We sell home gadgets online, and customers keep asking for a slim robot that vacuums and mops, with a station that empties it. It's for flats with hard floors, low rugs and pets. It has to get under a sofa, so 85 mm high at most and 330 mm across the body. It must cross 10 mm door bars, stay off the stairs, and clean for 100 minutes at normal suction. I want at least 2,000 Pa at the floor, room for 250 ml of dust, and 180 ml of water that stays in the tank when you pull it off.

The station stands in a hallway: no more than 300 wide, 140 deep and 260 high, holding a litre of dirt. We'll list it as a 650 W station for 230 V with a European plug. The robot won't park perfectly, so it must still connect when it comes in 5 mm off centre. People resent having to keep buying supplies for it. Most returns in this category are hair round the roller, failed docking and parcel damage. Hair has to come out without tools, and the boxed set should survive 80 cm drops. Keep robot and station under 5 kg together.

We plan 100,000 sets a year at 249 euros in the shop, so the factory cost should stay near 75. The maker is a plastics moulder with its own assembly lines. Their moulds take three side slides at most, and they have no paint line.

The designer's answer:

## What the floor and the parcel ask

With dust and water the robot weighs about 2.5 kg, or 24.5 N. On a rug with the mop dragging I allow 5 N of resistance. At a 10 mm bar each wheel lifts about 10 N at a lever of √(32.5² − 22.5²) = 23 mm, so it needs 0.23 N·m; the drag adds 2.5 N × 22.5 mm, which makes 0.29. The station's walls must stand its own vacuum. I size them for 20 kPa, which puts 0.255 × 0.097 m² × 20,000 = 495 N on the container's top.

## Getting everything under 85 mm

The robot is 300 across and 75.3 high over its button. The bumper takes the front half, so dust port, charging plates and homing eyes sit behind, and the robot docks backward.

| Choice | Taken | Alternative, and why it loses |
|---|---|---|
| Navigation | Gyroscope and wheel encoders | A laser turret about 20 high leaves 65 for the body, but the wheel arches end at 69. It also costs more |
| Battery | Four cells in a block, 70 × 37 × 37 | A flat row, 74 × 70, doesn't fit the 64 between caster well and roller tunnel |
| Wheel drive | Gears along a swinging arm | A motor in line with the wheel is 30.8 long; between roller drive and wheel there are 26 |
| Station dirt | Loose, behind a floor door | A bag is one more thing to buy |
| Station fan | Under the container | On top, the user would lift 720 g of mains motor at each emptying |

The board lies over the battery, the bin behind the roller, and the tank under the bin.

## What the motors must give

| Axis | Needs | Gets |
|---|---|---|
| Wheel | 2.5 N × 32.5 mm = 0.08 N·m; 0.29 at a bar | 0.003 × 64.4 × 0.65 = 0.125 N·m, limited to 0.28; 90 rpm, 0.3 m/s |
| Side brush | about 0.02 N·m | 0.0012 × 30.8 × 0.73 = 0.027 N·m, 160 rpm |
| Roller | about 0.03 N·m on a rug | 0.008 × 7.8 × 0.8 = 0.05 N·m, 1,200 rpm |
| Robot fan | 2,000 Pa at the floor | 2,500 Pa at the blower, 25 W |
| Station fan | to draw the bin empty | 650 W, 30,000 rpm; to be tested with matted hair |

The gears have module 0.6. At the wheel's limit the last pair carries 0.28 / 0.0102 = 27 N, or 27 / (3.6 × 0.6 × 0.3) = 42 MPa at the tooth root; in normal running it is 19 MPa. Acetal yields at about 65 MPa; that the teeth last, warm and for the robot's life, isn't shown and needs an endurance run. The same cluster gear serves in ten places, which keeps tooling and stock cheap.

## Wheels that find the floor

Each gearcase is itself the suspension arm, 55.2 long. The motor lies on its pivot, so its leads hardly bend. The wheel drops 55.2 × sin 22° = 21 mm. A spring of about 10.5 N at a lever of 31.5 presses it down with 6 N when it is up, and with less as it drops. Moulded stops, not gears, take the ends of travel. The axle runs in two sintered bushes 16 apart; the outer one carries 10 × 26.4 / 16.2 = 16 N from the wheel and up to 22 N from the last gear, together about 2.4 MPa.

## Hair, dust and water

The roller's blades reach 0.7 below a hard floor. A guard on four snap hooks comes off by hand, and the roller follows. Its tunnel is part of the chassis; a floating head would follow rugs better, but adds pieces and seals that the price doesn't carry.

Hair wound round the roller would always need scissors if both its ends were pressed in tight. The undriven end therefore has a slotted square that some 7 N pull out of the core, cap and all, so that blades and bristle strips can slide out from under the hair. The side brushes snap onto slotted spindles, where a screw would ask for a driver: each of two prongs presses with 7.5 N, and with barbs at 35° to the pull they let go at 2 × 7.5 × 1.05 = 16 N.

The bin lifts out upward. Its soft foam gaskets are cut 3 thick and squeezed to 2. A sprung flap shuts the rear port until the station draws.

A pump takes water from the tank to drip holes ahead of the cloth. A slit valve closes the tank's outlet when it leaves the spigot. The cloth is 1.5 thicker than its room, so the robot's tail rests on it.

## A station that forgives bad parking

A hollow saddle of radius 160 takes the robot's back, of radius 150. Before the two touch, a tapered tongue, 21.6 wide at its tip, enters the robot's duct, about 39.6 wide, so 8 off centre still enters.

Air rises into the container, meets a baffle and leaves by slots at the top of the separator, through foam and pleats. The ribbed liner backs the container's 2.8 wall. The 64 mm impeller's tip runs at 100 m/s, and ρu² is 12 kPa, so 20 kPa leaves margin up to about 38,500 rpm. With its inlet blocked the motor speeds up, so its maker must state the sealed suction, and the walls be tested at 20 kPa. The vacuum also pulls the emptying door onto its gasket. A wall parts the fan's chamber from the electrics.

## Pieces and processes

At 100,000 sets nearly everything is moulded, with draft on the walls and 3° where steel shuts on steel. Colour comes from the material, since there is no paint line.

| Pieces | Material | Process |
|---|---|---|
| Chassis, top shell, bin, tank, container, ducts, guard | ABS, clear where one looks in | moulded |
| Station base, deck, intake duct, battery door | ABS V0 | moulded |
| Bumper | PC-ABS | moulded, three slides |
| Front panel, lid; bumper window | PC; acrylic | moulded, polished |
| Button, trim | ABS | moulded, chromed |
| Gearcases, roller drive plate | PA6-GF30 | moulded |
| Gears, pulleys, bumper arms, caster fork | acetal | moulded |
| Wheels; tyres | PA6; TPU | moulded; overmoulded |
| Roller core; blades | PP; TPE | extruded |
| Axles, studs | steel C10C | cold headed |
| Charging plates; contacts | brass; phosphor bronze | stamped |
| Springs | spring steel | wound |
| Lip seals; motor mounts | silicone; EPDM | moulded |
| Gaskets; cloth; strap | foam; fabric; leather | die-cut |
| Circuit boards | FR4 | reflowed |

Bought in: motors, fans, pump, battery, supply, sensors, bearings, belt, pleated filters, cord and screws.

## Leads, assembly and service

Leads run from the main board's edges, with slack at the wheel arms and service loops to the top shell. Pump and charging plates have three-way plugs with an empty middle, which fit none of the board's other sockets. The station's relay closes only with robot and container in place.

The chassis is filled from above: wheel arms, housings, side drives, roller drive, fan, pump, board. The top shell brings bumper and button, and is screwed on from below. Battery, roller, brushes and tank then go in from outside, so each can be replaced without opening the shell.

## Check against the brief

| Target | Verdict |
|---|---|
| 85 high, 330 across | Met: 75.3 and 300 |
| 10 mm bars | Not met yet: with drag a wheel needs 0.29 N·m and is limited to 0.28, so the limit must rise. Even without drag the tyre needs a grip of about 1.0, which TPU hardly gives, so its treads must be softer or coarser. Then to be tested: the tank, 4 off the floor, must slide over the bar |
| Stairs | Missed in reverse, otherwise to be tested: three sensors look down in front and at the sides, none behind, so the station mustn't stand by a stairhead. Two more must look down at the back corners; how far behind the wheels they must sit to stop the robot before it tips has to be worked out, and may cost the tank some width. The model below still lacks these two sensors and, of the changes that this table asks for, the higher wheel limit, grippier treads, larger cells and moved cord outlet, all of which hold up its release, and the lower tank outlet and washable pleats, which don't |
| 100 minutes | To be tested: 37.4 Wh × 0.85 / 19 W = 1.67 h, with nothing to spare as the pack ages, so it needs cells of 3 Ah or more, which come in the same size |
| 2,000 Pa at the floor | To be tested: filter and ducts may take 500 Pa, which leaves just 2,000; if they take more, the blower must be stronger |
| 250 ml dust | Barely enough on paper: 114 × 89 × 41 mm, less filter and lid grips, is about 330 ml, but level dust that stands over the inlet's collar can fall back. A collar 6 mm high would hold some 230 ml; it is 9 high, and 3 mm on some 85 cm² add 25 ml, which makes 255. That leaves the air a way 13 mm high under the lid, which has to be tested; should dust fall back, the inlet needs a flap |
| 180 ml water | Met as capacity: 168 cm² × 13.4 mm, about 220 ml, of which some 45 lie below the outlet. Only 175 reach the cloth; to mop with all 180, the outlet must sit lower |
| No drips with the tank off | To be tested, also tipped: the cap's open air hole may leak, and would then need a valve |
| Station 300 × 140 × 260 | Met but for the cord: 264 × 124 with saddle and cord bushing, 230 over the strap; behind that the cord has 16 to bend in and takes about 24, so its outlet must be recessed or turned sideways |
| 1 litre | Met: about 1.2 L below the slots |
| 5 mm off centre | To be tested: the tongue enters from 8 off, but must then turn the robot until port and contacts meet |
| 230 V, 650 W, plug | Met by the fan's rating and a CEE 7/17 plug |
| No supplies to keep buying | Partly: no bags, the foam washes, and a spare cloth is to lie in the box, but pleats and cloth wear. The pleats should become washable too, if tests show that they still hold fine dust |
| Hair out without tools | To be tested with long hair: the roller comes out by hand, and its undriven end pulls off with 7 N, so that blades and bristle strips can slide out from under the hair; if they stick, tightly wound hair still needs scissors. The side brushes pull off their spindles with 16 N |
| 80 cm drops | To be tested, boxed, but box and cushions aren't drawn yet; they must be designed for 4.3 × 9.81 × 0.8 = 34 J |
| 5 kg | Met by estimate: 4.3 |
| Three slides, no paint | Met: the bumper takes the most slides, three; colour is moulded in, button and trim are plated |
| 75 euros | Not costed, which must be done before release; served by the missing laser, brushed drive motors, shared gears and fixed roller tunnel |

Weak spots I accept: the roller doesn't follow uneven floors, the gyroscope drifts more than a laser would, and without a cyclone the station's filter loads sooner. The tank should come off before rugs are cleaned, since nothing lifts the wet cloth; whether that will do has to be asked of the buyer.

design.py (build123d, millimetres) builds the pieces and their assembly, and ends with product, the parts list, where each made piece names the folder of its shop programs. Its other words: bodies: what moves as one, the first standing still; joins: how the copies of a body hold; joints: a tree, each at 0 in the pose drawn; stops: copies that meet at the end of a range; couples: gears, screws, belts and cables; followers: pushed along until they touch; rolls: how it runs on the floor; springs: their two ends; cables: drawn only; order: each copy with the way it comes from, and how far; show: about six seconds of the product at work; along: threaded on before the wire is fixed; yearly: how many are made in a year; spec: the ratings, loads, sizes and flows of such a product; drives: what moves each axis; tools: tool points with their payload. Part 1 of 5:

FILE: design.py
"""Slim robot vacuum and mop with its self-emptying station. The robot's centre is the origin and its front faces -y."""
import math

from build123d import *


ADD, CUT, KEEP = Mode.ADD, Mode.SUBTRACT, Mode.INTERSECT
SIDES = (1, -1)  # +x, called right, and -x

# Moulding
DRAFT, FINE_DRAFT, SHUT_DRAFT = 1, 0.6, 3  # walls; ribs and bores; steel that shuts on steel
WALL, THIN = 2, 1.6
BOSS, PILOT, CLEAR = 6.2, 2.3, 3.2  # for 2.9 thread-forming screws
SMALL_BOSS, SMALL_PILOT, SMALL_CLEAR = 4.6, 1.75, 2.4  # for 2.2 thread-forming screws
PIN, PIN_SEAT, PIN_TIGHT, PIN_RUN = 2, 1.98, 1.95, 2.15  # steel pins; bores that grip them in stiff plastics and in acetal, and bores that turn on them
GASKET, GASKET_GAP = 3, 2  # foam, as cut and as squeezed: soft polyurethane of 3.5 kPa in the robot, closed-cell EPDM sponge in the station
BARB, BARB_RAMP = 0.75, 55  # of snap arms; a ramped barb stands 35 degrees to the pull, and lets go at 9 N
ROOT, THIN_ROOT, TIGHT_ROOT = WALL / 2, THIN / 2, 0.5  # radii of inside corners: of walls, of thin walls, and where room is short
HOOK_SEAT = 0.27  # where a snap arm's barb starts
LEAD_IN, RIDGE = 0.4, 0.3  # chamfer at the mouth of a bore; energy director of an ultrasonic weld
ORIGIN = [(0, 0)]

# Robot, outside
RADIUS, TOP = 150, 75
FLOOR, SEAM, DECK = 12, 23, 73  # underside; joint of chassis and top shell; face under the glossy top
PANEL_R, RIM_R = 141.5, 143.5
BUMPER_END, SHELL_START, BUMPER_TRAVEL = -2, 1.5, 3
NOSE_R, DECK_R = 142, 139  # chassis and deck behind the bumper, about a centre BUMPER_TRAVEL further back
WINDOW_R, WINDOW_LOW, WINDOW_HIGH, WINDOW_END = 146.4, 37, 60, -17
BUTTON_Y, BUTTON_L, BUTTON_W = -100, 37, 15
TRIM_Y, TRIM_D = -87, 29
BOWL, BOWL_LOW, BOWL_TOP, BOWL_SLOPE = (11, -80.8, -66), 64.5, DECK - 0.1, 15  # half width, front and rear of the trim's finger bowl
LID_SEAM, LID_CORNER, LID_SIDE = -85, 98, (135, -52)
MAGNETS = [(72, -58), (-72, -58), (100, 80), (-100, 80)]
MAGNET_Z = DECK - 5  # of the shell's magnets, 1 under the lid's: a finger lifts the lid with 9 N
BUTTON_LOW, BUTTON_LIFT = DECK - WALL - 2.4, 0.6  # its flange stays so far under the deck that no tolerance presses the switch
SHELL_SCREWS, SHELL_SCREW_Z = [(28, -127), (106, -76), (124, 64), (50, 131)], 56

# Gears, shared by wheels, side brushes and roller
MODULE, PINION, GEAR, BRUSH_GEAR = 0.6, 12, 34, 46
SHIFT, BACKLASH = 0.35, 0.14
FACE, LAYER, GEAR_RECESS = 3.6, 4, 1.6
STAGE = MODULE * (PINION + GEAR) / 2
BRUSH_STAGE = MODULE * (PINION + BRUSH_GEAR) / 2

# Drive wheels
WHEEL_D, WHEEL_W, TRACK, AXLE_Y = 65, 16, 235, 6
AXLE_Z, AXLE_D, AXLE_L, WHEEL_SEAT_D = WHEEL_D / 2, 4, 33.5, 3.4
RIM_D, TREADS = 57, 22
ARM = 4 * STAGE
PIVOT_Y, DROP = AXLE_Y - ARM, 22
CASE_X, CASE_R, CASE_HEAD, CASE_SPLIT, CASE_W = 86.5, 13.5, 15, 15, 21.4
FIRST_LAYER = 3
CASE_SCREWS = [(3 * STAGE, 16.2), (3 * STAGE, -16.2), (ARM + 16.2, 0)]
WHEEL_FACE, WHEEL_LAP = (TRACK - WHEEL_W) / 2 - CASE_X, 1.3
JOURNAL_D, STUB_D, BUSH_D, BUSH_L = 28.5, 8, 8, 4
MOTOR_D, MOTOR_L, MOTOR_PITCH, MOTOR_THREAD = 24.4, 30.8, 17, 3.7  # 370 can
MOTOR_SHAFT, PINION_Z, PINION_L = 7, 2.6, 5.2  # from the motor's face
WELL_IN, WELL_STEP, WELL_OUT = 85.5, 108.9, 127.3
WELL_FRONT, WELL_MID, WELL_REAR = PIVOT_Y - 15.5, -33, 41
HOUSING_ROOF, HOUSING_EAR, HOUSING_SPIGOT = 50, 3, 4.3
ARCH_IN = WELL_STEP - 1.5  # inner wall of the arch over the tyre, which leans that way with the arm's play
HOUSING_SCREWS = [(96, 47), (115, -61), (133.2, AXLE_Y)]
LUG_X, LUG_R, LUG_W, LUG_T = CASE_X + CASE_SPLIT - 1.5, 31.5, 6, 3
WHEEL_SPRING_D, WHEEL_SPRING_WIRE, WHEEL_SPRING_L = 7, 0.8, 66
DROP_SWITCH, SWITCH_T = (LUG_X - 4.5, -30.8), 5.8
SWITCH_PEGS = 6.5

# Side brushes
BRUSH_HUB, BRUSH_R, TUFTS = (82, -84), 67, 3
BRUSH_ANGLES = (30, 330)  # of the first tuft, right and left
HUB_Z, HUB_TOP, HUB_R = 4, 11, 19
TUFT_D, TUFT_R, TUFT_Z, TUFT_SLOPE = 3.4, 6, 8.4, 15  # a tuft, and where its root lies in the hub
SIDE_ANGLE, SIDE_R, SIDE_MOTOR_R, SIDE_H = 30, 16.4, 13.6, 16.3
SIDE_PINS = (BRUSH_STAGE, BRUSH_STAGE + STAGE)
SIDE_MOTOR, SIDE_LAYER, SIDE_LID = BRUSH_STAGE + 2 * STAGE, 3.7, 1.8
SIDE_EARS, SPINDLE_D, SPINDLE_SQUARE = [(28, 18), (28, -18)], 7, 4.8
SPINDLE_CATCH, SPINDLE_BARB, SPINDLE_SLOT = HUB_Z + 2.4, 0.3, 2.6  # height at which the spindle's barbs hold the hub; how far they stand out; slot between them

# Caster
CASTER_Y, CASTER_TRAIL, CASTER_D, CASTER_W = -106, 7, 18, 13
CASTER_WELL, CASTER_ROOF, CASTER_TOP, STEM_D = 16.5, 24, 48, 7.2

# Roller
ROLLER_D, ROLLER_Z, CORE_D, CORE_L, CORE_BORE = 38, 19, 21, 118, 8
BLADE_T, BLADE_FOOT, BLADE_R, BRISTLE_R = 1.6, 3.6, 19.7, 20  # a hard floor bends the blades by 0.7 and the bristles by 1
TUNNEL_LEFT, TUNNEL_RIGHT, CAP_POCKET = -70, 63.5, -81.3
CAP_D, CAP_L, DRIVE_SQUARE = 16, 13.5, 6
PLATE_X, PLATE_T, DRIVE_W, DRIVE_ANGLE = 65.6, 5, 17.4, 30
BELT_PITCH, BELT_W, BELT_Z = 2, 6, 9.2  # GT2, 55 teeth
SMALL_PULLEY, BIG_PULLEY, BELT_CENTRES, PULLEY_WEB = 16, 44, 23.3, 1.8
ROLLER_MOTOR, ROLLER_SHAFT = STAGE + BELT_CENTRES, 12
DRIVE_SCREWS, DRIVE_FEET = [(22, 19.5), (22, -19.5), (ROLLER_MOTOR + 12.5, -8)], (-28, 21)
GUARD_Z, GUARD_HOOKS, GUARD_HOOK_Y, GUARD_CATCH = 6.5, 40, 25.7, 20
CHIMNEY, CHIMNEY_TOP = (-30, 30, 4, 19.5), 44

# Bin and fan
BAY_LEFT, BAY_RIGHT, BAY_REAR = -43, 80, 124
BAY_FRONT, BAY_STEP, BAY_SHELF = -2.5, 21, 61
BIN_TOP, BIN_PLAY, BIN_GATE = 68, 1.5, (20, 70)
BIN_LEFT, BIN_RIGHT, BIN_REAR = BAY_LEFT + 2.24, BAY_RIGHT - BIN_PLAY, BAY_REAR - 7.25
BIN_FRONT, BIN_STEP, BIN_SHELF_RIGHT = BAY_FRONT + BIN_PLAY, BAY_STEP + BIN_PLAY, BAY_SHELF - BIN_PLAY
BIN_SHELF, BIN_RIM = CHIMNEY_TOP + GASKET_GAP, BIN_TOP - GASKET_GAP
BIN_HOOKS = [(BIN_LEFT, 12, -90), (BIN_LEFT, 102.5, -90), (BIN_RIGHT, 90, 90), (45, BIN_FRONT, 180)]
BIN_HOOK_L, BIN_HOOK_INSET, BIN_GROOVE = 13, 2.9, (5.5, 2.5)
FILTER_X, FILTER_Y, FILTER_L, FILTER_H, FILTER_T = -34.5, 63, 62, BIN_RIM - SEAM - THIN - GASKET_GAP, 15
PORT_Z, PORT_W, PORT_H = 36.5, 35, 18
FLAP_AXIS, FLAP_STANDOFF, FLAP_W, FLAP_L, FRAME_T = 10.5, 1.9, 38, 21, 5
FRAME_PEGS = [(21.5, 0), (-21.5, 0)]
FAN, FAN_R, FAN_Z, FAN_H = (-80, 74), 31, 41, 25.5
FAN_SCREWS = [(-115.5, 74), (-57, 101), (-57, 47)]
FAN_DUCT_W, FAN_PORT_Z = 44, 32.5
DUCT_SCREWS, DUCT_EAR = [(26.5, 133), (-26.5, 133)], 30
VENTS = [-92 + 5.5 * k for k in range(6)]

# Water
TANK_X, TANK_FRONT, TANK_R, TANK_LOW, TANK_HIGH = 108.4, 47.6, 147, 4, 19
RAIL_X, RAILS = 113, [(51, 63), (83, 93)]
FILLER, TAPES, CLOTH_T = (70, 85), [(51, 61), (-51, 61), (0, 116)], 4.5
DETENTS, TONGUE = [(88, 104), (-88, 104)], (10, 14, 1.2)  # width, length and thickness of their spring tongues
TANK_GRIP = (21, 39, 131)  # inner side, outer side and bottom of the notches for finger and thumb
SPIGOT_X, SPIGOT_Z, SPIGOT_D = -78, 9.4, 4.4
NIPPLES, NIPPLE_TOP = [(SPIGOT_X, 35.5), (-68, 35.5)], 22
MANIFOLD, MANIFOLD_PEGS = (-82.5, 66, 31, 45), [(62.5, 34.5), (-79, 41.5)]
PUMP, PUMP_Z, PUMP_EARS = (-60, 0), 48, 10

# Bumper linkage
TAB_X, TAB_Y, TAB_Z, SLEEVE_D = 88, -97, 66, 7
ARM_PIVOT, ARM_NOSE, ARM_FLAG, ARM_SPRING_X = (72, -104), 20, (44, -102), 57
ARM_SPRING_D, ARM_SPRING_WIRE, ARM_SPRING_L, ARM_SPRING_Y = 4, 0.35, 14, -100.5

# Electrics
BATTERY, BATTERY_Y, BAY_ROOF = (70, 37, 37), -62, 52.5
DOOR_SCREWS = [(42.5, BATTERY_Y), (-42.5, BATTERY_Y)]
BOARD_T, SMALL_BOARD_T = 1.6, 1.2
MAIN_BOARD, MAIN_BOARD_Z = (-54, 54, -116, -40), 58
MAIN_BOARD_SCREWS = [(30, -48), (-30, -48), (30, -77), (-30, -77)]
SENSOR_BOARD, SENSOR_HOLES, SENSOR_Z, SENSOR_AT, SENSOR_EYES = (-13, 13, -3.5, 15), 14, 46, 14, 9
EDGE_SENSOR_ANGLE, EDGE_SENSOR_R, EDGE_SENSOR_Z = 68, 122, 56.5
EDGE_OPENINGS = [(-69, -56.5), (-52, -40)]  # y, in the bumper
LIGHT_BOARD, LIGHT_Y, LIGHT_Z = (-21, 21, -3.5, 16.5), -119, 44
HOMING_BOARD, HOMING_Y, HOMING_Z, HOMING_EYES, HOMING_SEAT = (-18, 18, -3.5, 11), 131, 64, 6, 147.4
CLIFFS = [(0, -132.5, 0), (120, -44.5, -90), (-120, -44.5, -90)]
CLIFF, CLIFF_EAR, CLIFF_SEAT = (16, 7, 11), 11.5, 20
POWER_SWITCH = (125, 49.5)
EDGE_SOCKETS = {"drop": -45, "wheel": -54.7, "front": -65.5, "edge": -74, "cliff": -82.5, "brush": -92}  # y, on both side edges of the main board
REAR_SOCKETS = {"roller": 21.2, "charge": 12.1, "switch": 4, "battery": -8.5, "fan": -21, "homing": -36.5, "pump": -43.9}  # x
FRONT_SOCKETS = {"light": 10, "cliff": -14}  # x
PLATE_ANGLE, PLATE_R, PLATE_W, PLATE_H, PLATE_Z, PLATE_SCREW_R, STRIP = 15, 149.5, 15, 13, 38, 138.5, 0.4

# Station
DOCK_X, DOCK_FRONT, DOCK_REAR, DOCK_CORNER = 132, 144, 250, 17
DOCK_Y = (DOCK_FRONT + DOCK_REAR) / 2
BASE_FRONT, BASE_LOW, BAND, DOCK_DECK, DOCK_TOP = 164, 1, 81, 100, 210
RIBS, RIB_H, SHELL_WALL, RIM_BEVEL = 192, 0.55, 2.8, 1.4
TOP_PLATE, TOP_SEAM = 207.5, 102
SLANT = [(78.4, 110), (80.6, 151), (103, 205.5)]  # the slanted edge in x and z, from the floor up; its foot leans 3 degrees for the mould to shut on
STRAP_W, STRAP_T, STUD_X, STUD_D = 20, 2.5, 113, 16
STRAP_ANGLE, STRAP_CROWN_R, STRAP_FOOT_R, STRAP_FLAT = 22, 125, 120, 4
INDICATOR, INDICATOR_Z = (10, 3.2), 90
BEACON, BEACON_Z, BEACON_EYES = (102, 19), 69.5, 29
GRILLE_X, GRILLE_SLOTS = -62, 5
DOCK_SCREWS = [(119, 176.5), (119, 237.5)]
CONTAINER_FLOOR, FLOOR_STEP, RISER_Y, RISER, RISER_TOP, LIP = 108, 1.2, 230, (44, 22), 182, 2.5
DOOR, HINGE_Y, HINGE_Z, HINGE_X = (-120, 72, 154, 214), 150.6, 104.5, (-100, 52)
LATCHES, LATCH_PLAY = [(-72, 221), (44, 221)], 0.1  # one on each side of the riser, under a gusset
CARTRIDGE, CARTRIDGE_AT, CARTRIDGE_COLLAR, OUTLET_D = (36, 70, 55), (104, 205), 116, 28
VACUUM, VACUUM_D, VACUUM_Z, VACUUM_H = (90, 207), 72, 13, 76
PARTITION_X, MOTOR_LEADS_Y = 50, 180
BAFFLE_X, BAFFLE_H, SCREEN = 25, 28, (172, 202)  # the screen's bottom and top
SUPPLY, SUPPLY_AT, SUPPLY_HOLES, SUPPLY_Z = (63.5, 38), (-80, 214), (57, 31.5), 11
DOCK_BOARD, DOCK_BOARD_Z = (-46, 48, 168, 217), 66
DOCK_BOARD_SCREWS, DOCK_BOARD_PROP = [(28, 177), (-28, 177), (-28, 211)], (27, 205)
DOCK_SOCKETS = {"mains": (40, 211), "supply": (22, 211), "motor": (41, 192), "low": (-40, 211), "reed": (-40, 201), "contacts": (-40, 190), "lamp": (10, 174)}
INTAKE_SCREWS = [(26.5, 228), (-26.5, 228)]
CONTACT_W, CONTACT_T, CONTACT_BEND, CONTACT_Z, CONTACT_HOLE, CONTACT_LEADS_Z = 8, 0.3, 1.5, 31.5, 4.2, 18.5
CONTACT_LEGS, CONTACT_TURNS = (9, 21, 13, 12), (10, 50, -120)  # from the foot to the tail
SADDLE, SADDLE_R, SADDLE_GAP, SADDLE_WALL = (78, 13, 55), 160, 1, 1.8  # half width, bottom and top
SADDLE_SCREWS, SADDLE_SEAT = [(60, 45), (-60, 45)], 156  # x and z; y
EXHAUST = (51.5, 110, 10, 60)  # x and z of its filter
CORD, REED, FEET, FOOT_H = (36, 16), (-90, 236), [(106, 176), (100, 239)], 2.2
REED_MAGNET = (REED[0] - 5, REED[1])  # over one blade, since the middle of a reed is blind


def mirrored(places):
    """Each place, and its twin on the other side."""
    return [(side * x, y) for x, y in places for side in SIDES]


def polar(radius, angle):
    return radius * math.cos(math.radians(angle)), radius * math.sin(math.radians(angle))


def lean(height, angle=SHUT_DRAFT):
    return height * math.tan(math.radians(angle))


def drafted(outline, z0, z1, mode=ADD, angle=DRAFT):
    """Stands the outline at z0 and narrows it toward z1; a negative angle widens it."""
    solids = []
    for face in outline.faces():
        solid = Solid.extrude(face, (0, 0, abs(z1 - z0)))
        if angle:
            solid = solid.draft([f for f in solid.faces() if abs(f.normal_at().Z) < 0.5], Plane.XY, angle)
        solids.append(Pos(0, 0, z0) * (solid if z1 > z0 else solid.mirror(Plane.XY)))
    add(solids, mode=mode)


def rectangle(x0, x1, y0, y1, corner=0):
    with BuildSketch() as outline:
        with Locations(((x0 + x1) / 2, (y0 + y1) / 2)):
            if corner:
                RectangleRounded(abs(x1 - x0), abs(y1 - y0), corner)
            else:
                Rectangle(abs(x1 - x0), abs(y1 - y0))
    return outline.sketch


def polygon(points, corner=0):
    with BuildSketch() as outline:
        Polygon(*points, align=None)
        if corner:
            fillet(outline.vertices(), corner)
    return outline.sketch


def chain(*circles):
    """The outline round circles (x, radius) that stand along x."""
    with BuildSketch() as outline:
        for (x0, r0), (x1, r1) in zip(circles, circles[1:]):
            s = (r0 - r1) / (x1 - x0)
            c = math.sqrt(1 - s * s)
            Polygon((x0 + r0 * s, -r0 * c), (x1 + r1 * s, -r1 * c), (x1 + r1 * s, r1 * c), (x0 + r0 * s, r0 * c), align=None)
        for x, r in circles:
            with Locations((x, 0)):
                Circle(r)
    return outline.sketch


def block(x0, x1, y0, y1, z0, z1, corner=0, mode=ADD, angle=DRAFT):
    drafted(rectangle(x0, x1, y0, y1, corner), z0, z1, mode, angle)


def pad(length, width, z0, z1, corner=0, mode=ADD, angle=DRAFT):
    block(-length / 2, length / 2, -width / 2, width / 2, z0, z1, corner, mode, angle)


def posts(places, d, z0, z1, mode=ADD, angle=FINE_DRAFT):
    """Round posts or holes, d across at z0 and narrowing toward z1."""
    height, way = abs(z1 - z0), (0, 0, math.copysign(1, z1 - z0))
    planes = [Plane((x, y, z0), x_dir=(1, 0, 0), z_dir=way) for x, y in places]
    add([Solid.make_cone(d / 2, d / 2 - lean(height, angle), height, p) if angle else Solid.make_cylinder(d / 2, height, p) for p in planes], mode=mode)


def post(d, z0, z1, mode=ADD, angle=FINE_DRAFT):
    posts([(0, 0)], d, z0, z1, mode, angle)


def bosses(places, tip, root, small=False, deep=None):
    """Screw bosses from their tip back to the wall, with their pilot holes."""
    posts(places, SMALL_BOSS if small else BOSS, tip, root, angle=-FINE_DRAFT)
    posts(places, SMALL_PILOT if small else PILOT, tip, tip + math.copysign(deep or abs(root - tip), root - tip), CUT, 0.5)


def lead_ins(places, d, mouth, inward, size=LEAD_IN):
    """Chamfers at the mouths of bores that run up (1) or down (-1) from there."""
    posts(places, d + 2 * size, mouth, mouth + inward * (size + 0.1), CUT, 45)


def weld_ridge(outline, inset, root, tip):
    """An energy director along outline(inset), drawn as moulded; it melts into the other piece as the joint closes."""
    with BuildPart():
        drafted(outline(inset - RIDGE - 0.05), root, tip, angle=45)
        drafted(outline(inset + RIDGE + 0.05), root, tip, CUT, -45)


def screw_wells(places, seat, underside):
    """Hollow pillars up to seat, for screws that go in from below; the cup on each pilots the other half's boss."""
    posts(places, 9.2, seat + 1.5, underside + 1, angle=-FINE_DRAFT)
    posts(places, BOSS + 0.3, seat, seat + 1.5, CUT, -15)
    posts(places, 6.2, seat - WALL, underside - 1, CUT, -FINE_DRAFT)
    posts(places, CLEAR, seat, seat - WALL, CUT, -FINE_DRAFT)


def inside_corners(part, low=-math.inf, high=math.inf):
    """The edges between two heights at which faces meet in a sharp, hollow corner."""
    sides = {}
    for face in part.faces():
        for edge in face.edges():
            if all(low - 0.01 < (edge @ t).Z < high + 0.01 for t in (0, 0.5, 1)):
                sides.setdefault(edge, []).append((face.normal_at(edge @ 0.5), edge % 0.5))
    return ShapeList(edge for edge, ((one, along), *others) in sides.items() if others and one.cross(others[0][0]).dot(along) < -0.5)


def corners_at(part, z):
    """The inside corners round what stands on a level face, or hangs from it."""
    return inside_corners(part, z, z)


def flare(feature, z, radius=ROOT, where=lambda edge: True):
    """Stands the feature that is being built on a floor at z, and rounds its foot into that floor."""
    pad(4 * RADIUS, 4 * RADIUS, z - 0.5, z, angle=0)
    fillet(corners_at(feature.part, z).filter_by(where), radius)
    split(bisect_by=Plane.XY.offset(z))


def turned(profile, mode=ADD, arc=360, start=0):
    """Revolves a section (radius, height, and a fillet where one is given) about z."""
    with BuildSketch() as section:
        Polygon(*[p[:2] for p in profile], align=None)
        for r, z, radius in [p for p in profile if len(p) == 3]:
            fillet(section.vertices().sort_by_distance((r, z, 0))[0], radius)
    add(Solid.revolve(Rot(0, 0, start) * (Plane.XZ * section.sketch.face()), arc, Axis.Z), mode=mode)


def across(outline, x0, x1, mode=ADD, angle=0):
    """An outline in y and z, drawn along x."""
    with Locations(Plane.YZ):
        drafted(outline, x0, x1, mode, angle)


def lengthwise(outline, y0, y1, mode=ADD, angle=0):
    """An outline in x and z, drawn along y."""
    with Locations(Plane.XZ):
        drafted(outline, -y0, -y1, mode, angle)


def gear_outline(teeth, shift, phase=0):
    """Involute spur teeth of 20 degrees; phase is in teeth from +x."""
    pitch, pressure = MODULE * teeth / 2, math.radians(20)
    base, root, tip = pitch * math.cos(pressure), pitch - MODULE * (1.25 - shift), pitch + MODULE * (0.95 + shift)
    thick = MODULE * (math.pi / 2 + 2 * shift * math.tan(pressure)) - BACKLASH / 2

    def flank(r, tooth, side):
        roll = math.acos(min(base / r, 1))
        half = thick / (2 * pitch) + math.tan(pressure) - pressure - math.tan(roll) + roll
        return polar(r, (tooth + phase) * 360 / teeth + side * math.degrees(half))

    start, edges = max(base, root), []
    for k in range(teeth):
        for side in SIDES:
            edges.append(Edge.make_three_point_arc(*[flank(r, k, side) for r in (start, 0.55 * start + 0.45 * tip, tip)]))
            if root < start:
                edges.append(Edge.make_line(flank(root, k, side), flank(start, k, side)))
        edges += [Edge.make_line(flank(tip, k, -1), flank(tip, k, 1)), Edge.make_line(flank(root, k, 1), flank(root, k + 1, -1))]
    with BuildSketch() as outline:
        add(Face(Wire(edges)))
    return outline.sketch


def snap_hook(length, ramp=0, width=8):
    """A snap arm that stands on z = 0, its barb toward +y and its catch at z = length. It leans as far as the steel beside it needs to shut."""
    back, foot, tip = HOOK_SEAT, HOOK_SEAT - lean(length), length + lean(BARB, ramp)
    with BuildPart() as hook:
        across(polygon([(foot - 1.5, 0), (foot, 0), (back, length), (back + BARB, tip), (back + BARB, tip + 0.5), (back - 0.3, tip + 2.5), (back - 1.05, tip + 2.5)]), -width, width)
        pad(width, 10, 0, tip + 2.5, mode=KEEP)
    return hook.part


def hook_window(length, ramp=0, width=8, reach=2.5):
    """The steel that reaches a snap arm's catch through its root plate."""
    back, foot, tip = HOOK_SEAT, HOOK_SEAT - lean(length), length + lean(BARB, ramp)
    with BuildPart() as window:
        across(polygon([(foot, 0), (reach, 0), (reach - lean(tip), tip), *[(back + BARB, tip)] * bool(ramp), (back, length)]), -width, width)
        pad(width + 2, 10, 0, tip, mode=KEEP, angle=SHUT_DRAFT)
    return window.part


def side_drive_at(side):
    return Location((side * BRUSH_HUB[0], BRUSH_HUB[1], FLOOR + WALL), (0, 0, 270 - side * (90 - SIDE_ANGLE)))


def arm_at(side):
    return Location(Plane((side * CASE_X, PIVOT_Y, AXLE_Z), x_dir=(0, 1, 0), z_dir=(side, 0, 0)))


def edge_sensor_at(side):
    return Rot(0, 0, 180 + side * EDGE_SENSOR_ANGLE) * Pos(0, EDGE_SENSOR_R, EDGE_SENSOR_Z) * Rot(0, 180, 0)


def plate_at(side):
    return Rot(0, 0, 90 - side * PLATE_ANGLE)


def spots(frame, places):
    """Places in a frame, as x and y of the product."""
    return [tuple((frame * Pos(*place)).position)[:2] for place in places]


ROLLER_DRIVE = Location(Plane((PLATE_X, 0, ROLLER_Z), x_dir=(0, *polar(1, 90 + DRIVE_ANGLE)), z_dir=(1, 0, 0)))
BIN_BACK = Location((0, BIN_REAR - lean(BIN_TOP - PORT_Z), PORT_Z), (90 - SHUT_DRAFT, 0, 0)) * Rot(0, 180, 0)  # z leaves the bin's rear wall, y runs up it
BIN_SIDE = Location(Plane((BIN_LEFT + lean(BIN_TOP - FAN_PORT_Z), FAN[1], FAN_PORT_Z), x_dir=(0, -1, 0), z_dir=(-1, 0, -lean(1))))
HOLE_PAIR = [(SENSOR_HOLES / 2, 0), (-SENSOR_HOLES / 2, 0)]
GUARD_HOOK_PLACES = [Location((x, end * GUARD_HOOK_Y, GUARD_Z), (0, 0, 90 - end * 90)) for x in (GUARD_HOOKS, -GUARD_HOOKS) for end in SIDES]
GUARD_RAMPS = [0, BARB_RAMP] * 2  # pulled down in front, the guard swings off its rear hooks
CLIFF_SENSORS = [Location((x, y, 0), (0, 0, angle)) for x, y, angle in CLIFFS]
BIN_HOOK_PLACES = [Location((x, y, BIN_TOP + THIN), (180, 0, angle)) * Pos(0, BIN_HOOK_INSET) for x, y, angle in BIN_HOOKS]


# ---------------------------------------------------------------- robot body


def hull(inset):
    """The chassis's outside, or its inside if inset by a wall."""
    low = FLOOR + inset
    with BuildPart() as solid:
        turned([(0, low), (RADIUS - 4.5 - inset / 2, low, 3), (RADIUS - 1 - inset, 19, 12), (RADIUS - 0.2 - inset, SEAM), (0, SEAM)], start=-90)
        block(-160, 160, SHELL_START + inset, 160, SEAM, low, mode=KEEP)
        posts([(0, BUMPER_TRAVEL)], 2 * (NOSE_R - inset), SEAM, low, angle=DRAFT)
    return solid.part


def wheel_well(side, grow, corner=0):
    points = [(WELL_IN - grow, WELL_FRONT - grow), (WELL_STEP + grow, WELL_FRONT - grow), (WELL_STEP + grow, WELL_MID - grow), (WELL_OUT + grow, WELL_MID - grow), (WELL_OUT + grow, WELL_REAR + grow), (WELL_IN - grow, WELL_REAR + grow)]
    return polygon([(side * x, y) for x, y in points], corner)


def pivot_seats(side, mode=CUT):
    """The two bearings of a wheel arm."""
    with Locations(arm_at(side)):
        post(JOURNAL_D + 0.4, 0, -5, mode, 0)
        post(STUB_D + 0.4, CASE_W, CASE_W + 4, mode, 0)


def seat_steel(side, up):
    """The steel in the lower (-1) or upper (1) halves of those bearings. It stands a little past the wall, so as to shut on a face that leans."""
    grow = WALL if up > 0 else 0
    with BuildPart() as steel:
        for wall, way, d in ((side * (WELL_IN - grow), -up * side, JOURNAL_D), (side * (WELL_STEP + grow), up * side, STUB_D)):
            crown, reach = AXLE_Z + up * (d / 2 + 1), lean(d / 2 + 1, SHUT_DRAFT + 1)
            with BuildPart():
                lengthwise(polygon([(wall - way, crown), (wall, crown), (wall + way * reach, AXLE_Z), (wall - way, AXLE_Z)][::-up * way]), PIVOT_Y - d, PIVOT_Y + d)
                with Locations(arm_at(side)):
                    post(d + 0.4, -5, CASE_W + 5, KEEP, 0)
    return steel.part


def tunnel(grow, x0, x1):
    """The roller's tunnel between its end walls."""
    half = ROLLER_D / 2 + 1.6 + grow
    with BuildSketch() as section:
        with BuildLine():
            ThreePointArc((half, ROLLER_Z + 2), (0, ROLLER_Z + half), (-half, ROLLER_Z + 2))
            Polyline((-half, ROLLER_Z + 2), (-half - 0.6, FLOOR), (half + 0.6, FLOOR), (half, ROLLER_Z + 2))
        make_face()
    with BuildPart() as solid:
        across(section.sketch, x0, x1)
        block(x0, x1, -30, 30, FLOOR, 50, mode=KEEP, angle=FINE_DRAFT)
    return solid.part


def drive_notch():
    with BuildPart() as notch:
        block(TUNNEL_RIGHT - 3, PLATE_X + 3, -6.5, 6.5, FLOOR, ROLLER_Z + 6, angle=SHUT_DRAFT)
    return notch.part


def guard_windows():
    with BuildPart() as windows:
        with Locations(*GUARD_HOOK_PLACES):
            block(-4.8, 4.8, -2.1, 0.8, FLOOR - GUARD_Z, GUARD_CATCH - GUARD_Z, angle=SHUT_DRAFT)
    return windows.part


def well_room(side):
    with BuildPart() as room:
        drafted(wheel_well(side, 0, ROOT), AXLE_Z, FLOOR, angle=-FINE_DRAFT)
    return room.part


def rail_windows():
    with BuildPart() as windows:
        for side in SIDES:
            for y0, y1 in RAILS:
                block(side * (TANK_X + 0.1), side * (RAIL_X + 0.2), y0 - 0.5, y1 + 0.5, TANK_HIGH, SEAM, angle=-SHUT_DRAFT)
    return windows.part


def make_chassis():
    floor, caster = FLOOR + WALL, [(0, CASTER_Y)]
    length, width = BATTERY[0] + 1.8, BATTERY[1] + 1.8
    x0, x1, y0, y1 = CHIMNEY
    with BuildPart() as chassis:
        add(hull(0))
        add(hull(WALL), mode=CUT)
        fillet(inside_corners(chassis.part).filter_by_position(Axis.Y, -RADIUS, SHELL_START + 0.5), ROOT)
        with BuildPart():  # roof of the water tank's bay
            block(-RAIL_X - 2.5, RAIL_X + 2.5, TANK_FRONT - 3.4, 160, FLOOR + 1, SEAM)
            posts([*mirrored(HOUSING_SCREWS[:1]), *FAN_SCREWS], BOSS + 0.6, SEAM, FLOOR + 1, angle=-FINE_DRAFT)
            add(hull(0), mode=KEEP)
        fillet(corners_at(chassis.part, floor).filter_by(GeomType.LINE).filter_by_position(Axis.Y, TANK_FRONT - 4, RADIUS), ROOT)
        with BuildPart(mode=CUT) as bay:  # less the rails that the tank hangs on
            block(-RAIL_X, RAIL_X, TANK_FRONT - 1.4, 160, FLOOR, SEAM - WALL)
            fillet(bay.faces().sort_by(Axis.Y)[0].edges().sort_by(Axis.Z)[1:], ROOT)
            for side in SIDES:
                for start, end in RAILS:
                    block(side * (TANK_X + 0.5), side * (RAIL_X + 1), start, end, TANK_HIGH, TANK_HIGH - WALL, mode=CUT)
            add(rail_windows())
            posts([BIN_GATE], 8, SEAM, SEAM - 0.6, angle=20)  # clears the mark of the bin's gate
        with BuildPart(mode=CUT), Locations(*DETENTS):  # spring tongues whose bumps hold the tank, which 15 N pull out
            wide, long, thick = TONGUE
            block(-wide / 2 - 1.3, wide / 2 + 1.3, -long, 4.8, SEAM, SEAM - WALL)
            block(-wide / 2, wide / 2, -long - 1, 3.5, SEAM - WALL, SEAM - WALL + thick, mode=CUT)
        posts(DETENTS, 5, SEAM - WALL, SEAM - WALL - 1.2, angle=45)
        posts(MANIFOLD_PEGS, 3.6, FLOOR, FLOOR - 1.2, angle=10)
        with BuildPart() as walls:  # wheel wells, roller tunnel and pocket of the end cap
            for side in SIDES:
                drafted(wheel_well(side, WALL, ROOT), AXLE_Z, FLOOR + 1, angle=-FINE_DRAFT)
            add(tunnel(WALL, TUNNEL_LEFT - WALL, PLATE_X - 0.1))
            block(-WELL_IN + 1, TUNNEL_LEFT, -CAP_D / 2 - 2.4, CAP_D / 2 + 2.4, FLOOR + 1, ROLLER_Z + CAP_D / 2 + 2.1)
            fillet(inside_corners(walls.part, FLOOR + 1).filter_by(lambda edge: (edge @ 0.5).Z > floor), ROOT)
            flare(walls, floor, where=lambda edge: abs((edge @ 0.5).X - PLATE_X) > 1)  # the roller's drive stands against the tunnel's end
        for side in SIDES:  # the wells' ribs, and the lower halves of the arm bearings
            for wall, (x, y) in zip((WELL_STEP, WELL_OUT), HOUSING_SCREWS[1:]):
                block(side * (wall + 1), side * (x - 1.8), y - 2, y + 2, AXLE_Z - 0.5, FLOOR + 1, angle=-FINE_DRAFT)
            x, y = HOUSING_SCREWS[0]
            block(side * (x - 2), side * (x + 2), WELL_REAR + 1, y - 1.8, AXLE_Z - 0.5, FLOOR + 1, angle=-FINE_DRAFT)
            with BuildPart(mode=CUT):
                add(well_room(side))
                pivot_seats(side, ADD)
        with BuildPart():  # suction chimney and the guard's catches
            block(x0 - WALL, x1 + WALL, y0 - WALL, y1 + WALL + 0.3, CHIMNEY_TOP, ROLLER_Z + 3, 3, angle=-FINE_DRAFT)
            with BuildPart() as catches:
                with Locations(*GUARD_HOOK_PLACES):
                    block(-6, 6, 0.2, 2.4, GUARD_CATCH - GUARD_Z - 0.1, floor - GUARD_Z - 1, angle=-DRAFT)
                flare(catches, floor, THIN_ROOT, lambda edge: abs((edge @ 0.5).Y) > GUARD_HOOK_Y + 2)
        fillet(inside_corners(chassis.part, ROLLER_Z, CHIMNEY_TOP).filter_by_position(Axis.X, x0 - 3, x1 + 3).filter_by_position(Axis.Y, 0, y1), TIGHT_ROOT)
        with BuildPart(mode=CUT) as hollow:
            add(tunnel(0, TUNNEL_LEFT, TUNNEL_RIGHT))
            fillet(hollow.edges().filter_by(lambda edge: (edge @ 0.5).Z > floor and abs((edge % 0.5).X) < 0.5), ROOT)
            add(drive_notch())
            with BuildPart() as pocket:
                block(CAP_POCKET - 0.2, TUNNEL_LEFT + 2, -CAP_D / 2 - 0.25, CAP_D / 2 + 0.25, FLOOR, ROLLER_Z + CAP_D / 2 + 0.1, angle=FINE_DRAFT)
                fillet(pocket.edges().group_by(Axis.Z)[-1].filter_by(Axis.X), ROOT)
            block(x0, x1, y0, y1, CHIMNEY_TOP, ROLLER_Z + 3, 1.5, angle=-FINE_DRAFT)
            block(PLATE_X - 0.1, PLATE_X + DRIVE_W + 0.2, -22, 15, FLOOR, floor + 1, angle=-DRAFT)
            add(guard_windows())
        with BuildPart() as bays:  # battery bay and caster well
            with Locations((0, BATTERY_Y)):
                pad(length + 26.2, width + 10.2, FLOOR + 1, floor + WALL, 8)
                pad(length + 2 * WALL, width + 2 * WALL, FLOOR + 1, BAY_ROOF + WALL, 3)
            flare(bays, floor)
            with BuildPart() as dome:
                posts(caster, 2 * (CASTER_WELL + WALL), FLOOR + 1, CASTER_ROOF + WALL, angle=DRAFT)
                flare(dome, floor)
            posts(caster, STEM_D + 4, CASTER_TOP, CASTER_ROOF + 1, angle=-FINE_DRAFT)
            fillet([*corners_at(bays.part, floor + WALL).filter_by(lambda edge: edge.geom_type == GeomType.LINE), *corners_at(bays.part, CASTER_ROOF + WALL)], ROOT)
            posts(DOOR_SCREWS, SMALL_BOSS, floor + 1, floor + 7)
            posts([(0, CASTER_Y + 11)], 3, MAIN_BOARD_Z, CASTER_ROOF + 1, angle=-FINE_DRAFT)  # props the board under the button
            posts(NIPPLES, 3.8, floor, NIPPLE_TOP, angle=1.5)
        with BuildPart(mode=CUT) as rooms:
            with Locations((0, BATTERY_Y)):
                pad(length + 22.2, width + 6.2, FLOOR, floor, 6)
                pad(length, width, floor, BAY_ROOF, 1.8)
            posts(caster, 2 * CASTER_WELL, FLOOR, CASTER_ROOF, angle=DRAFT)
            fillet([edge for z in (CASTER_ROOF, BAY_ROOF) for edge in rooms.edges().filter_by_position(Axis.Z, z - 0.1, z + 0.1)], ROOT)
            posts([(0, BATTERY_Y + 11)], 14, BAY_ROOF, BAY_ROOF + WALL)
            posts(DOOR_SCREWS, SMALL_PILOT, floor, floor + 6, angle=0.5)
            posts(caster, STEM_D + 0.45, CASTER_ROOF, CASTER_TOP, angle=0.5)
            posts(NIPPLES, 2, FLOOR, NIPPLE_TOP)
        lead_ins(caster, STEM_D + 0.45, CASTER_ROOF, 1)
        with BuildPart(mode=CUT):  # holes for the side drives, roller drive, power switch and cliff sensors
            posts(mirrored([BRUSH_HUB]), SPINDLE_D + 4.3, FLOOR, floor)
            posts([(PLATE_X + 4, y) for y in DRIVE_FEET], CLEAR, FLOOR, floor)
            with Locations(POWER_SWITCH):
                pad(13.7, 8.6, FLOOR, floor)
            with Locations(*CLIFF_SENSORS):
                pad(CLIFF[0] + 0.4, CLIFF[1] + 0.4, FLOOR, floor)
                pad(CLIFF[0] + 0.6, CLIFF[1] + 0.6, floor, floor + ROOT, angle=-SHUT_DRAFT)
        with BuildPart():  # bosses of the wheel housings, side drives and fan
            bosses(mirrored(HOUSING_SCREWS[1:]), AXLE_Z, floor)
            bosses(mirrored(HOUSING_SCREWS[:1]), AXLE_Z, SEAM)
            bosses(mirrored(spots(side_drive_at(1), SIDE_EARS)), floor + SIDE_H - WALL, floor, deep=11)
            bosses(FAN_SCREWS, FAN_Z, SEAM)
            posts(mirrored(HOUSING_SCREWS[:2]), HOUSING_SPIGOT, AXLE_Z, AXLE_Z + 1.2, angle=10)  # these pilot the housings
            posts(mirrored(HOUSING_SCREWS[:2]), PILOT, AXLE_Z, AXLE_Z + 1.2, CUT, -0.5)
        with BuildPart():  # bosses of the boards, sensors, duct and pump
            posts(MAIN_BOARD_SCREWS, SMALL_BOSS, MAIN_BOARD_Z, BAY_ROOF + 1, angle=-FINE_DRAFT)
            bosses([(x, LIGHT_Y) for x, _ in HOLE_PAIR], LIGHT_Z, CASTER_ROOF + 1, small=True, deep=16)
            bosses([spots(sensor, [(CLIFF_EAR, 0)])[0] for sensor in CLIFF_SENSORS], CLIFF_SEAT, floor, small=True)
            bosses(DUCT_SCREWS, DUCT_EAR, SEAM, small=True)
            bosses([(PUMP[0] + side * PUMP_EARS, PUMP[1]) for side in SIDES], PUMP_Z, ROLLER_Z + 22, small=True, deep=6.2)
        posts(MAIN_BOARD_SCREWS, SMALL_PILOT, MAIN_BOARD_Z, BAY_ROOF, CUT, 0.5)
        with BuildPart() as backs:  # of the charging plates
            with Locations(*[plate_at(side) for side in SIDES]):
                block(PLATE_R - STRIP - 2, PLATE_R - STRIP - 0.05, -PLATE_W / 2, PLATE_W / 2, SEAM, PLATE_Z - 1, angle=FINE_DRAFT)
                block(PLATE_SCREW_R + 1.5, PLATE_R - STRIP - 1, -0.8, 0.8, SEAM, PLATE_Z - 1, angle=FINE_DRAFT)
            fillet(inside_corners(backs.part), TIGHT_ROOT)
            flare(backs, SEAM, TIGHT_ROOT, lambda edge: math.hypot((edge @ 0.5).X, (edge @ 0.5).Y) < PLATE_R - STRIP - 1.5)
            with Locations(*[plate_at(side) for side in SIDES]):
                bosses([(PLATE_SCREW_R, 0)], PLATE_Z, SEAM, small=True)
        screw_wells(mirrored(SHELL_SCREWS[:3]), SHELL_SCREW_Z, FLOOR)
        screw_wells(mirrored(SHELL_SCREWS[3:]), SHELL_SCREW_Z, SEAM - WALL)
        fillet([edge for z in (floor, SEAM) for edge in corners_at(chassis.part, z) if edge.is_closed and edge.radius > BOSS / 2 + 1], THIN_ROOT)
    return chassis.part


def bin_bay(grow=0):
    """The room that the bin drops into."""
    with BuildPart() as bay:
        block(BAY_LEFT - grow, BAY_RIGHT + grow, BAY_STEP - grow, BAY_REAR + grow, DECK, SEAM, 11 + grow, angle=SHUT_DRAFT)
        block(BAY_LEFT - grow, BAY_SHELF + grow, BAY_FRONT - grow, BAY_STEP + 30, DECK, SEAM, 7 + grow, angle=SHUT_DRAFT)
    return bay.part


def front_room():
    """What the top shell leaves open under its front deck."""
    with BuildPart() as room:
        posts([(0, BUMPER_TRAVEL)], 2 * DECK_R, DECK - WALL, SEAM, angle=-SHUT_DRAFT)
    return room.part


def rear_notches():
    """Notches in the rear wall for the dust duct and the charging plates."""
    with BuildPart() as notches:
        block(-23.8, 23.8, RADIUS - 8, RADIUS + 5, SEAM, PORT_Z + 14.5, angle=SHUT_DRAFT)
        with Locations(*[plate_at(side) for side in SIDES]):
            block(RADIUS - 5, RADIUS + 4, -PLATE_W / 2 - 1, PLATE_W / 2 + 1, SEAM, PLATE_Z + STRIP + 0.3, angle=SHUT_DRAFT)
    return notches.part


def rear_openings(y1=RADIUS + 2):
    """Exhaust slots and the homing window, drawn out backward."""
    with BuildPart() as openings:
        for x in VENTS:
            wall = math.sqrt((RADIUS - 4) ** 2 - (x - 2) ** 2)
            lengthwise(rectangle(x - 1.4, x + 1.4, FAN_Z, FAN_Z + 22, 1), wall, y1, angle=-DRAFT)
        lengthwise(rectangle(-17, 17, HOMING_Z - 10, HOMING_Z, 3), HOMING_SEAT, y1, angle=-DRAFT)
        for side in SIDES:  # the wall between these masks the inner half of each receiver
            lengthwise(rectangle(side * HOMING_EYES, side * 14, HOMING_Z - 8.5, HOMING_Z - 1.5, 1), RADIUS - 6, y1, angle=-DRAFT)
    return openings.part


def finger_bowl(inset=0, top=BOWL_TOP):
    """It reaches from the trim's dish to 5 under the lid's edge."""
    (half, y0, y1), grow = BOWL, lean(top - DECK, BOWL_SLOPE) - inset
    with BuildPart() as bowl:
        block(-half - grow, half + grow, y0 - grow, y1 + grow, top, BOWL_LOW + inset, 5 + grow, angle=BOWL_SLOPE)
    return bowl.part


def pill(grow=0):
    with BuildSketch() as outline:
        with Locations((0, BUTTON_Y)):
            SlotOverall(BUTTON_L + 2 * grow, BUTTON_W + 2 * grow, rotation=90)
    return outline.sketch


def make_top_shell():
    under, upper = DECK - WALL, RADIUS - 0.7
    with BuildPart() as rear_room:
        turned([(0, SEAM), (RADIUS - WALL, SEAM), (upper - WALL, DECK, 1.5), (RIM_R + 1.5, DECK), (RIM_R + 1.2, under), (0, under)], start=-90)
        block(-160, 160, SHELL_START + WALL, 160, SEAM, TOP, mode=KEEP, angle=FINE_DRAFT)
    with BuildPart() as skirt:
        add(bin_bay(1.8))
        block(-60, 100, -20, BAY_STEP + 4, SEAM, CHIMNEY_TOP + 0.5, mode=CUT)
        block(-60, -30, FAN[1] - FAN_DUCT_W / 2 - 0.6, FAN[1] + FAN_DUCT_W / 2 + 0.6, SEAM, FAN_Z - GASKET_GAP + 0.3, mode=CUT)
        block(-31, 31, BAY_REAR - 10, BAY_REAR + 10, SEAM, PORT_Z + 15.5, mode=CUT)
    with BuildPart() as shell:
        turned([(0, SEAM), (RADIUS, SEAM), (upper, TOP, 2.5), (RIM_R + 0.4, TOP, 0.8), (RIM_R, DECK), (0, DECK)], start=-90)
        block(-160, 160, SHELL_START, 160, SEAM, TOP, mode=KEEP, angle=FINE_DRAFT)
        posts([(0, BUMPER_TRAVEL)], 2 * DECK_R, under, DECK, angle=SHUT_DRAFT)
        add([rear_room.part, front_room()], mode=CUT)
        block(-19, 19, HOMING_SEAT - 1.2, HOMING_SEAT + 0.3, DECK, HOMING_Z - 11.5, angle=FINE_DRAFT)  # the homing window's seat
        block(-0.7, 0.7, HOMING_Y + HOMING_BOARD[3] + 0.5, HOMING_SEAT, DECK, HOMING_Z - 11, angle=FINE_DRAFT)  # parts the two receivers
        add([rear_notches(), rear_openings()], mode=CUT)
        add(skirt.part)
        fillet(corners_at(shell.part, under).filter_by_position(Axis.Y, BAY_FRONT - 3, BAY_REAR + 3).filter_by_position(Axis.X, BAY_LEFT - 3, BAY_RIGHT + 3), ROOT)
        add(bin_bay(), mode=CUT)
        bosses(mirrored(SHELL_SCREWS), SHELL_SCREW_Z, under)
        with BuildPart():  # seats of the trim and of the lid's magnets
            posts([(0, TRIM_Y)], TRIM_D + 2, under, under - THIN, angle=20)
            posts(MAGNETS, 12, under, MAGNET_Z - 1.3, angle=SHUT_DRAFT)
        with BuildPart(mode=CUT):
            posts([(0, TRIM_Y)], TRIM_D + 0.3, DECK, under, angle=30)
            drafted(pill(0.25), DECK, under - WALL, angle=FINE_DRAFT)
            drafted(pill(1.4), under - WALL, under - 0.8)
            posts(MAGNETS, 9, DECK, under - 0.2)
            posts(MAGNETS, 6.1, under - 0.2, MAGNET_Z, angle=0)
            add(finger_bowl(-0.2, DECK))
            block(-2.5, 2.5, BOWL[2] - 1, BOWL[2] + 1, DECK, DECK - 1.2, angle=SHUT_DRAFT)  # under the lid, clears the mark of the trim's gate
            block(-BOWL[0] - 0.5, BOWL[0] + 0.5, TRIM_Y + 1, BOWL[2], under - WALL, under, 2)
        pivots = mirrored([(TAB_X, TAB_Y), ARM_PIVOT])
        with BuildPart():  # posts of the bumper's tabs and arms, pockets of its springs, and the sensors' bosses
            with Locations(*pivots):
                pad(10, 1.4, under, TAB_Z + WALL + 0.2)
                pad(1.4, 10, under, TAB_Z + WALL + 0.2)
            posts(pivots, SMALL_BOSS, TAB_Z - 0.2, under, angle=-FINE_DRAFT)
            with Locations(*mirrored([(ARM_SPRING_X, ARM_SPRING_Y + ARM_SPRING_L)])):
                block(-3.7, 3.7, -5, 1.6, under, TAB_Z - 0.5)
                block(-2.3, 2.3, -6, 0.05, TAB_Z - 0.5, TAB_Z + 3.2, mode=CUT, angle=FINE_DRAFT)
            bosses(mirrored(spots(edge_sensor_at(1), HOLE_PAIR)), EDGE_SENSOR_Z, under, small=True)
            bosses([(x, HOMING_Y) for x, _ in HOLE_PAIR], HOMING_Z, under, small=True)
        posts(mirrored([(DROP_SWITCH[0] - 1.5, DROP_SWITCH[1] - 1.7)]), 3, HOUSING_ROOF + SWITCH_T + 0.2, under, angle=-FINE_DRAFT)  # keep the drop switches on their pegs
        posts(pivots, SMALL_PILOT, TAB_Z - 0.2, DECK - 1, CUT, 0.5)
    return shell.part


def lid_outline(gap):
    """All that lies behind the seam across the top."""
    x, y = LID_SIDE
    edge = [(LID_CORNER, LID_SEAM + gap), (2 * x - LID_CORNER, 2 * y - LID_SEAM + gap), (2 * x - LID_CORNER, 160)]
    return polygon([*edge, *[(-x, y) for x, y in edge[::-1]]], 25)


def glossy_top():
    with BuildPart() as top:
        turned([(0, DECK), (PANEL_R, DECK), (PANEL_R - 0.2, TOP, 1.2), (0, TOP)], start=90)
        posts([(0, TRIM_Y)], TRIM_D + 0.4, DECK, TOP, CUT, -DRAFT)
    return top.part


def make_front_panel():
    with BuildPart() as panel:
        add(glossy_top())
        drafted(lid_outline(-0.2), DECK, TOP, CUT, -DRAFT)
        drafted(pill(0.3), DECK, TOP, CUT, -DRAFT)
    return panel.part


def make_lid():
    with BuildPart() as lid:
        add(glossy_top())
        drafted(lid_outline(0.2), DECK, TOP, KEEP)
        # Ribs that centre it in the bay and hold the bin down on its gaskets, and the magnets' cups
        inset, middle = 0.4, (BAY_LEFT + BAY_SHELF) / 2
        for x in (BAY_LEFT + inset, BAY_RIGHT - inset - THIN):
            block(x, x + THIN, 45, 100, DECK, DECK - 2.5, angle=4)
        for y in (BAY_FRONT + inset, BAY_REAR - inset - THIN):
            block(middle - 30, middle + 30, y, y + THIN, DECK, DECK - 2.5, angle=4)
        for y in (15, 100):
            block(middle - 30, middle + 30, y, y + 1.2, DECK, BIN_TOP + THIN + 0.2)
        posts(MAGNETS, 8.4, DECK, DECK - 2)
        posts(MAGNETS, 6.1, DECK - 2, DECK, CUT, 0)
    return lid.part


def make_button_trim():
    """The dished ring. Behind the button its rim is open and it sinks to a bowl, in which a fingertip gets under the lid's edge."""
    low = DECK - WALL
    with BuildPart() as trim:
        add(finger_bowl())
        with Locations((0, TRIM_Y)):
            post(TRIM_D - 3.5, low + 1.2, TOP, CUT, 0)
            turned([(0, low), (TRIM_D / 2 - 1.1, low), (TRIM_D / 2, BOWL_TOP), (TRIM_D / 2 - 0.1, TOP + 0.2, 0.4), (TRIM_D / 2 - 1.5, TOP + 0.2, 1), (TRIM_D / 2 - 5, low + 1.3, 5), (0, low + 1.3)], start=-90)
        add(finger_bowl(1.3, TOP + 1), mode=CUT)
        drafted(pill(0.3), low, TOP + 1, CUT, -DRAFT)
    return trim.part

def make_button():
    low, switch = BUTTON_LOW, MAIN_BOARD_Z + BOARD_T + 5
    with BuildPart() as button:
        drafted(pill(), low, TOP + 0.3)
        fillet(button.faces().sort_by(Axis.Z)[-1].edges(), 0.8)
        drafted(pill(1.1), low, low + 1)  # the flange that keeps it in
        drafted(pill(-1.4), low, TOP - 1.1, CUT)
        fillet(corners_at(button.part, TOP - 1.1), TIGHT_ROOT)
        posts([(0, BUTTON_Y)], 2.6, switch, TOP - 1, angle=-DRAFT)
        with Locations((0, BUTTON_Y + (BUTTON_L - BUTTON_W) / 2)):
            turned([(3.2, TOP + 0.4), (3.4, TOP), (4.2, TOP), (4.4, TOP + 0.4)], CUT)  # the ring that a finger finds
    return button.part


def window_recess(grow):
    """The bevelled groove round the bumper; grown by a wall, it is the bulge inside."""
    floor, slant = WINDOW_R - THIN - grow, grow / 2
    with BuildPart() as recess:
        turned([(floor, WINDOW_LOW + 1 - slant), (RADIUS + 2, WINDOW_LOW - 6 - 2 * slant), (RADIUS + 2, WINDOW_HIGH + 6 + 2 * slant), (floor, WINDOW_HIGH - 1 + slant)], arc=180, start=180)
        for side in SIDES:
            ends = []
            for x, flare in ((132, -8), (156, 8)):
                y, high, low = WINDOW_END + grow + flare / 2, WINDOW_HIGH - 3 + slant + flare / 2, WINDOW_LOW + 7 - slant - flare / 2
                ends.append(Wire.make_polygon([(side * x, *p) for p in ((y, high), (y - 30, high + 16), (5, high + 16), (5, low - 16), (y - 50, low - 16), (y, low))]))
            add(Solid.make_loft(ends, ruled=True), mode=CUT)
    return recess.part


def tab_slots(high=TOP):
    with BuildSketch() as slots:
        with Locations(*mirrored([(TAB_X, TAB_Y - BUMPER_TRAVEL / 2)])):
            SlotOverall(SLEEVE_D + 0.2 + BUMPER_TRAVEL, SLEEVE_D + 0.4, rotation=90)
    with BuildPart() as pins:
        drafted(slots.sketch, TAB_Z - 0.5, high, angle=-FINE_DRAFT)
    return pins.part


BUMPER_TOP, BUMPER_UPPER = DECK - 0.4, RADIUS - 0.6


def bumper_room(low=FLOOR - 1, high=TOP):
    with BuildPart() as room:
        turned([(0, low), (RADIUS - 6.6, low), (RADIUS - 6.6, FLOOR + 1.4), (RADIUS - 5.2, FLOOR + 2, ROOT), (RADIUS - 3, 19.5, 12), (RADIUS - WALL, 29, 28),
                (BUMPER_UPPER - WALL, BUMPER_TOP - 2.6, 1), (DECK_R + 1, BUMPER_TOP - 1.7), (DECK_R + 1, high), (0, high)], start=90)
        add(window_recess(WALL), mode=CUT)
        for r, z0, z1 in ((DECK_R + 0.5, BUMPER_TOP - 3, high), (RADIUS - 7.1, low, FLOOR + 3)):  # both lips open out at their ends, for the mould to shut on
            drafted(polygon([(-r, -11), (r, -11), (r + lean(11, 6), 0), (-r - lean(11, 6), 0)]), z0, z1, angle=0)
    return room.part


def edge_openings(side, outer=RADIUS):
    """For the lamp and the eye of an edge sensor, drawn out sideways"""
    with BuildPart() as openings:
        for y0, y1 in EDGE_OPENINGS:
            across(rectangle(y0, y1, WINDOW_LOW + 7.5, WINDOW_HIGH - 3.5, 1.5), side * math.sqrt((WINDOW_R - 5) ** 2 - y0 ** 2), side * outer, angle=-DRAFT)
    return openings.part


def make_bumper():
    outside = [(0, FLOOR), (RADIUS - 3.8, FLOOR, 1.5), (RADIUS - 1, 19, 14), (RADIUS, 28, 30), (RADIUS, 30.4), (RADIUS - 0.4, 30.8), (RADIUS, 31.2),
               (BUMPER_UPPER, BUMPER_TOP - 0.8, 2.5), (DECK_R + 1, BUMPER_TOP), (0, BUMPER_TOP)]
    with BuildPart() as tabs:
        for side in SIDES:
            lengthwise(rectangle(side * (TAB_X - 6.5), side * (TAB_X + 6.5), TAB_Z + 0.1, TAB_Z + WALL - 0.1), TAB_Y + 6.5, -130, angle=-0.5)
        post(2 * RADIUS - 3, TAB_Z - 2, TOP, KEEP, 0)
    with BuildPart() as bumper:
        turned(outside, start=90)
        block(-5, 5, -DECK_R - 2.6, -DECK_R, BUMPER_TOP - 1, BUMPER_TOP, angle=0)  # a flat under the front panel takes the gate
        add(bumper_room(), mode=CUT)
        block(-160, 160, BUMPER_END, 160, 0, 80, mode=CUT, angle=0)
        add(window_recess(0), mode=CUT)
        fillet(inside_corners(bumper.part, WINDOW_LOW - 6, TAB_Z).filter_by(lambda edge: min(math.hypot(v.X, v.Y) for v in edge.vertices()) < WINDOW_R), THIN_ROOT)  # in the groove
        fillet(inside_corners(bumper.part, WINDOW_LOW - 6, TAB_Z).filter_by(lambda edge: edge.length > RADIUS or abs((edge % 0.5).Z) > 0.9), ROOT)  # round the bulge inside
        add(tabs.part)
        add(tab_slots(TAB_Z + WALL + 0.5), mode=CUT)
        # Openings behind the window. A mullion parts each sensor's lamp from its eye; the middle one runs back between them as a fin
        lengthwise(rectangle(-0.75, 0.75, LIGHT_Z + SMALL_BOARD_T + 0.5, WINDOW_HIGH - 5), THIN - WINDOW_R + 1, LIGHT_Y - 11, angle=FINE_DRAFT)
        for side in SIDES:
            lengthwise(rectangle(side * 1.3, side * 30, WINDOW_LOW + 4, WINDOW_HIGH - 4, 2), -RADIUS, -136, CUT, DRAFT)
            for x0, x1 in ((72, 81.5), (87.5, 98)):
                lengthwise(rectangle(side * x0, side * x1, WINDOW_LOW + 7, WINDOW_HIGH - 3, 1.5), -100, -RADIUS, CUT, -FINE_DRAFT)
            add(edge_openings(side), mode=CUT)
    return bumper.part


WINDOW_TOP = WINDOW_HIGH - 0.4  # a flat on the upper edge takes the gate


def make_bumper_window():
    """Dyed deep blue and polished, it is clear to infrared; only in front of the blue lamps is its inside frosted."""
    with BuildPart() as window:
        turned([(WINDOW_R - THIN + 0.05, WINDOW_LOW + 1.1), (WINDOW_R, WINDOW_LOW - 0.3), (WINDOW_R, WINDOW_TOP), (WINDOW_R - 0.8, WINDOW_TOP), (WINDOW_R - THIN + 0.05, WINDOW_HIGH - 1.1)], arc=178, start=181)
        add(window_recess(-0.15), mode=KEEP)
    return window.part


def make_bumper_arm_right():
    """A bell crank about the origin: the bumper pushes its nose, and its flag leaves the light barrier."""
    (px, py), nose_r = ARM_PIVOT, 2.5
    nx, ny = polar(RADIUS - 0.6 - WALL - nose_r, ARM_NOSE - 90)
    fx, fy, sx, sy = ARM_FLAG[0] - px, ARM_FLAG[1] - py, ARM_SPRING_X - px, ARM_SPRING_Y - py
    with BuildSketch() as outline:
        Circle(SLEEVE_D / 2 + 2)
        with Locations(Rot(0, 0, math.degrees(math.atan2(ny - py, nx - px)))):
            add(chain((0, 4), (math.hypot(nx - px, ny - py), nose_r)))
        add(rectangle(fx - 2, 0, -2.5, sy))
        add(rectangle(sx - 1.2, sx + 1.2, 0, sy + 5))
    with BuildPart() as arm:
        drafted(outline.sketch, 0, WALL, angle=0)
        block(fx - 0.6, fx + 0.6, fy - 3, fy + 0.6, 0, -4.4)
        post(SLEEVE_D + 0.25, 0, WALL, CUT)
    return arm.part


def make_bumper_arm_left():
    return mirror(make_bumper_arm_right(), Plane.YZ)


def make_sleeve():
    with BuildPart() as sleeve:
        post(11, 0, 1.2)
        post(SLEEVE_D, 1.2, 3.5, angle=0)
        post(SMALL_BOSS + 0.2, 3.5, 1.2, CUT, 0)
        post(SMALL_CLEAR, 1.2, 0, CUT)
    return sleeve.part


def coil(outer, wire, length):
    with BuildPart() as spring:
        post(outer, 0, length, angle=0)
        post(outer - 2 * wire, 0, length, CUT, 0)
    return spring.part


def make_bumper_spring():
    return coil(ARM_SPRING_D, ARM_SPRING_WIRE, ARM_SPRING_L)


def make_battery_door():
    with BuildPart() as door:
        pad(BATTERY[0] + 22.8, BATTERY[1] + 7.4, 0, WALL, 5.7)  # its ends leave room for the mark of the gate
        posts([(x, y - BATTERY_Y) for x, y in DOOR_SCREWS], SMALL_CLEAR, 0, WALL, CUT, -DRAFT)
    return door.part


def make_battery_pad():
    """Foam that keeps the pack from rattling"""
    return sheet(centred(50, 12), 2)


def make_homing_window():
    with BuildPart() as window:
        lengthwise(rectangle(-17, 17, HOMING_Z - 10, HOMING_Z, 3), HOMING_SEAT, RADIUS)
        turned([(0, HOMING_Z - 12), (RADIUS - 0.5, HOMING_Z - 12), (RADIUS - 0.7, HOMING_Z + 2), (0, HOMING_Z + 2)], KEEP, start=-90)
    return window.part
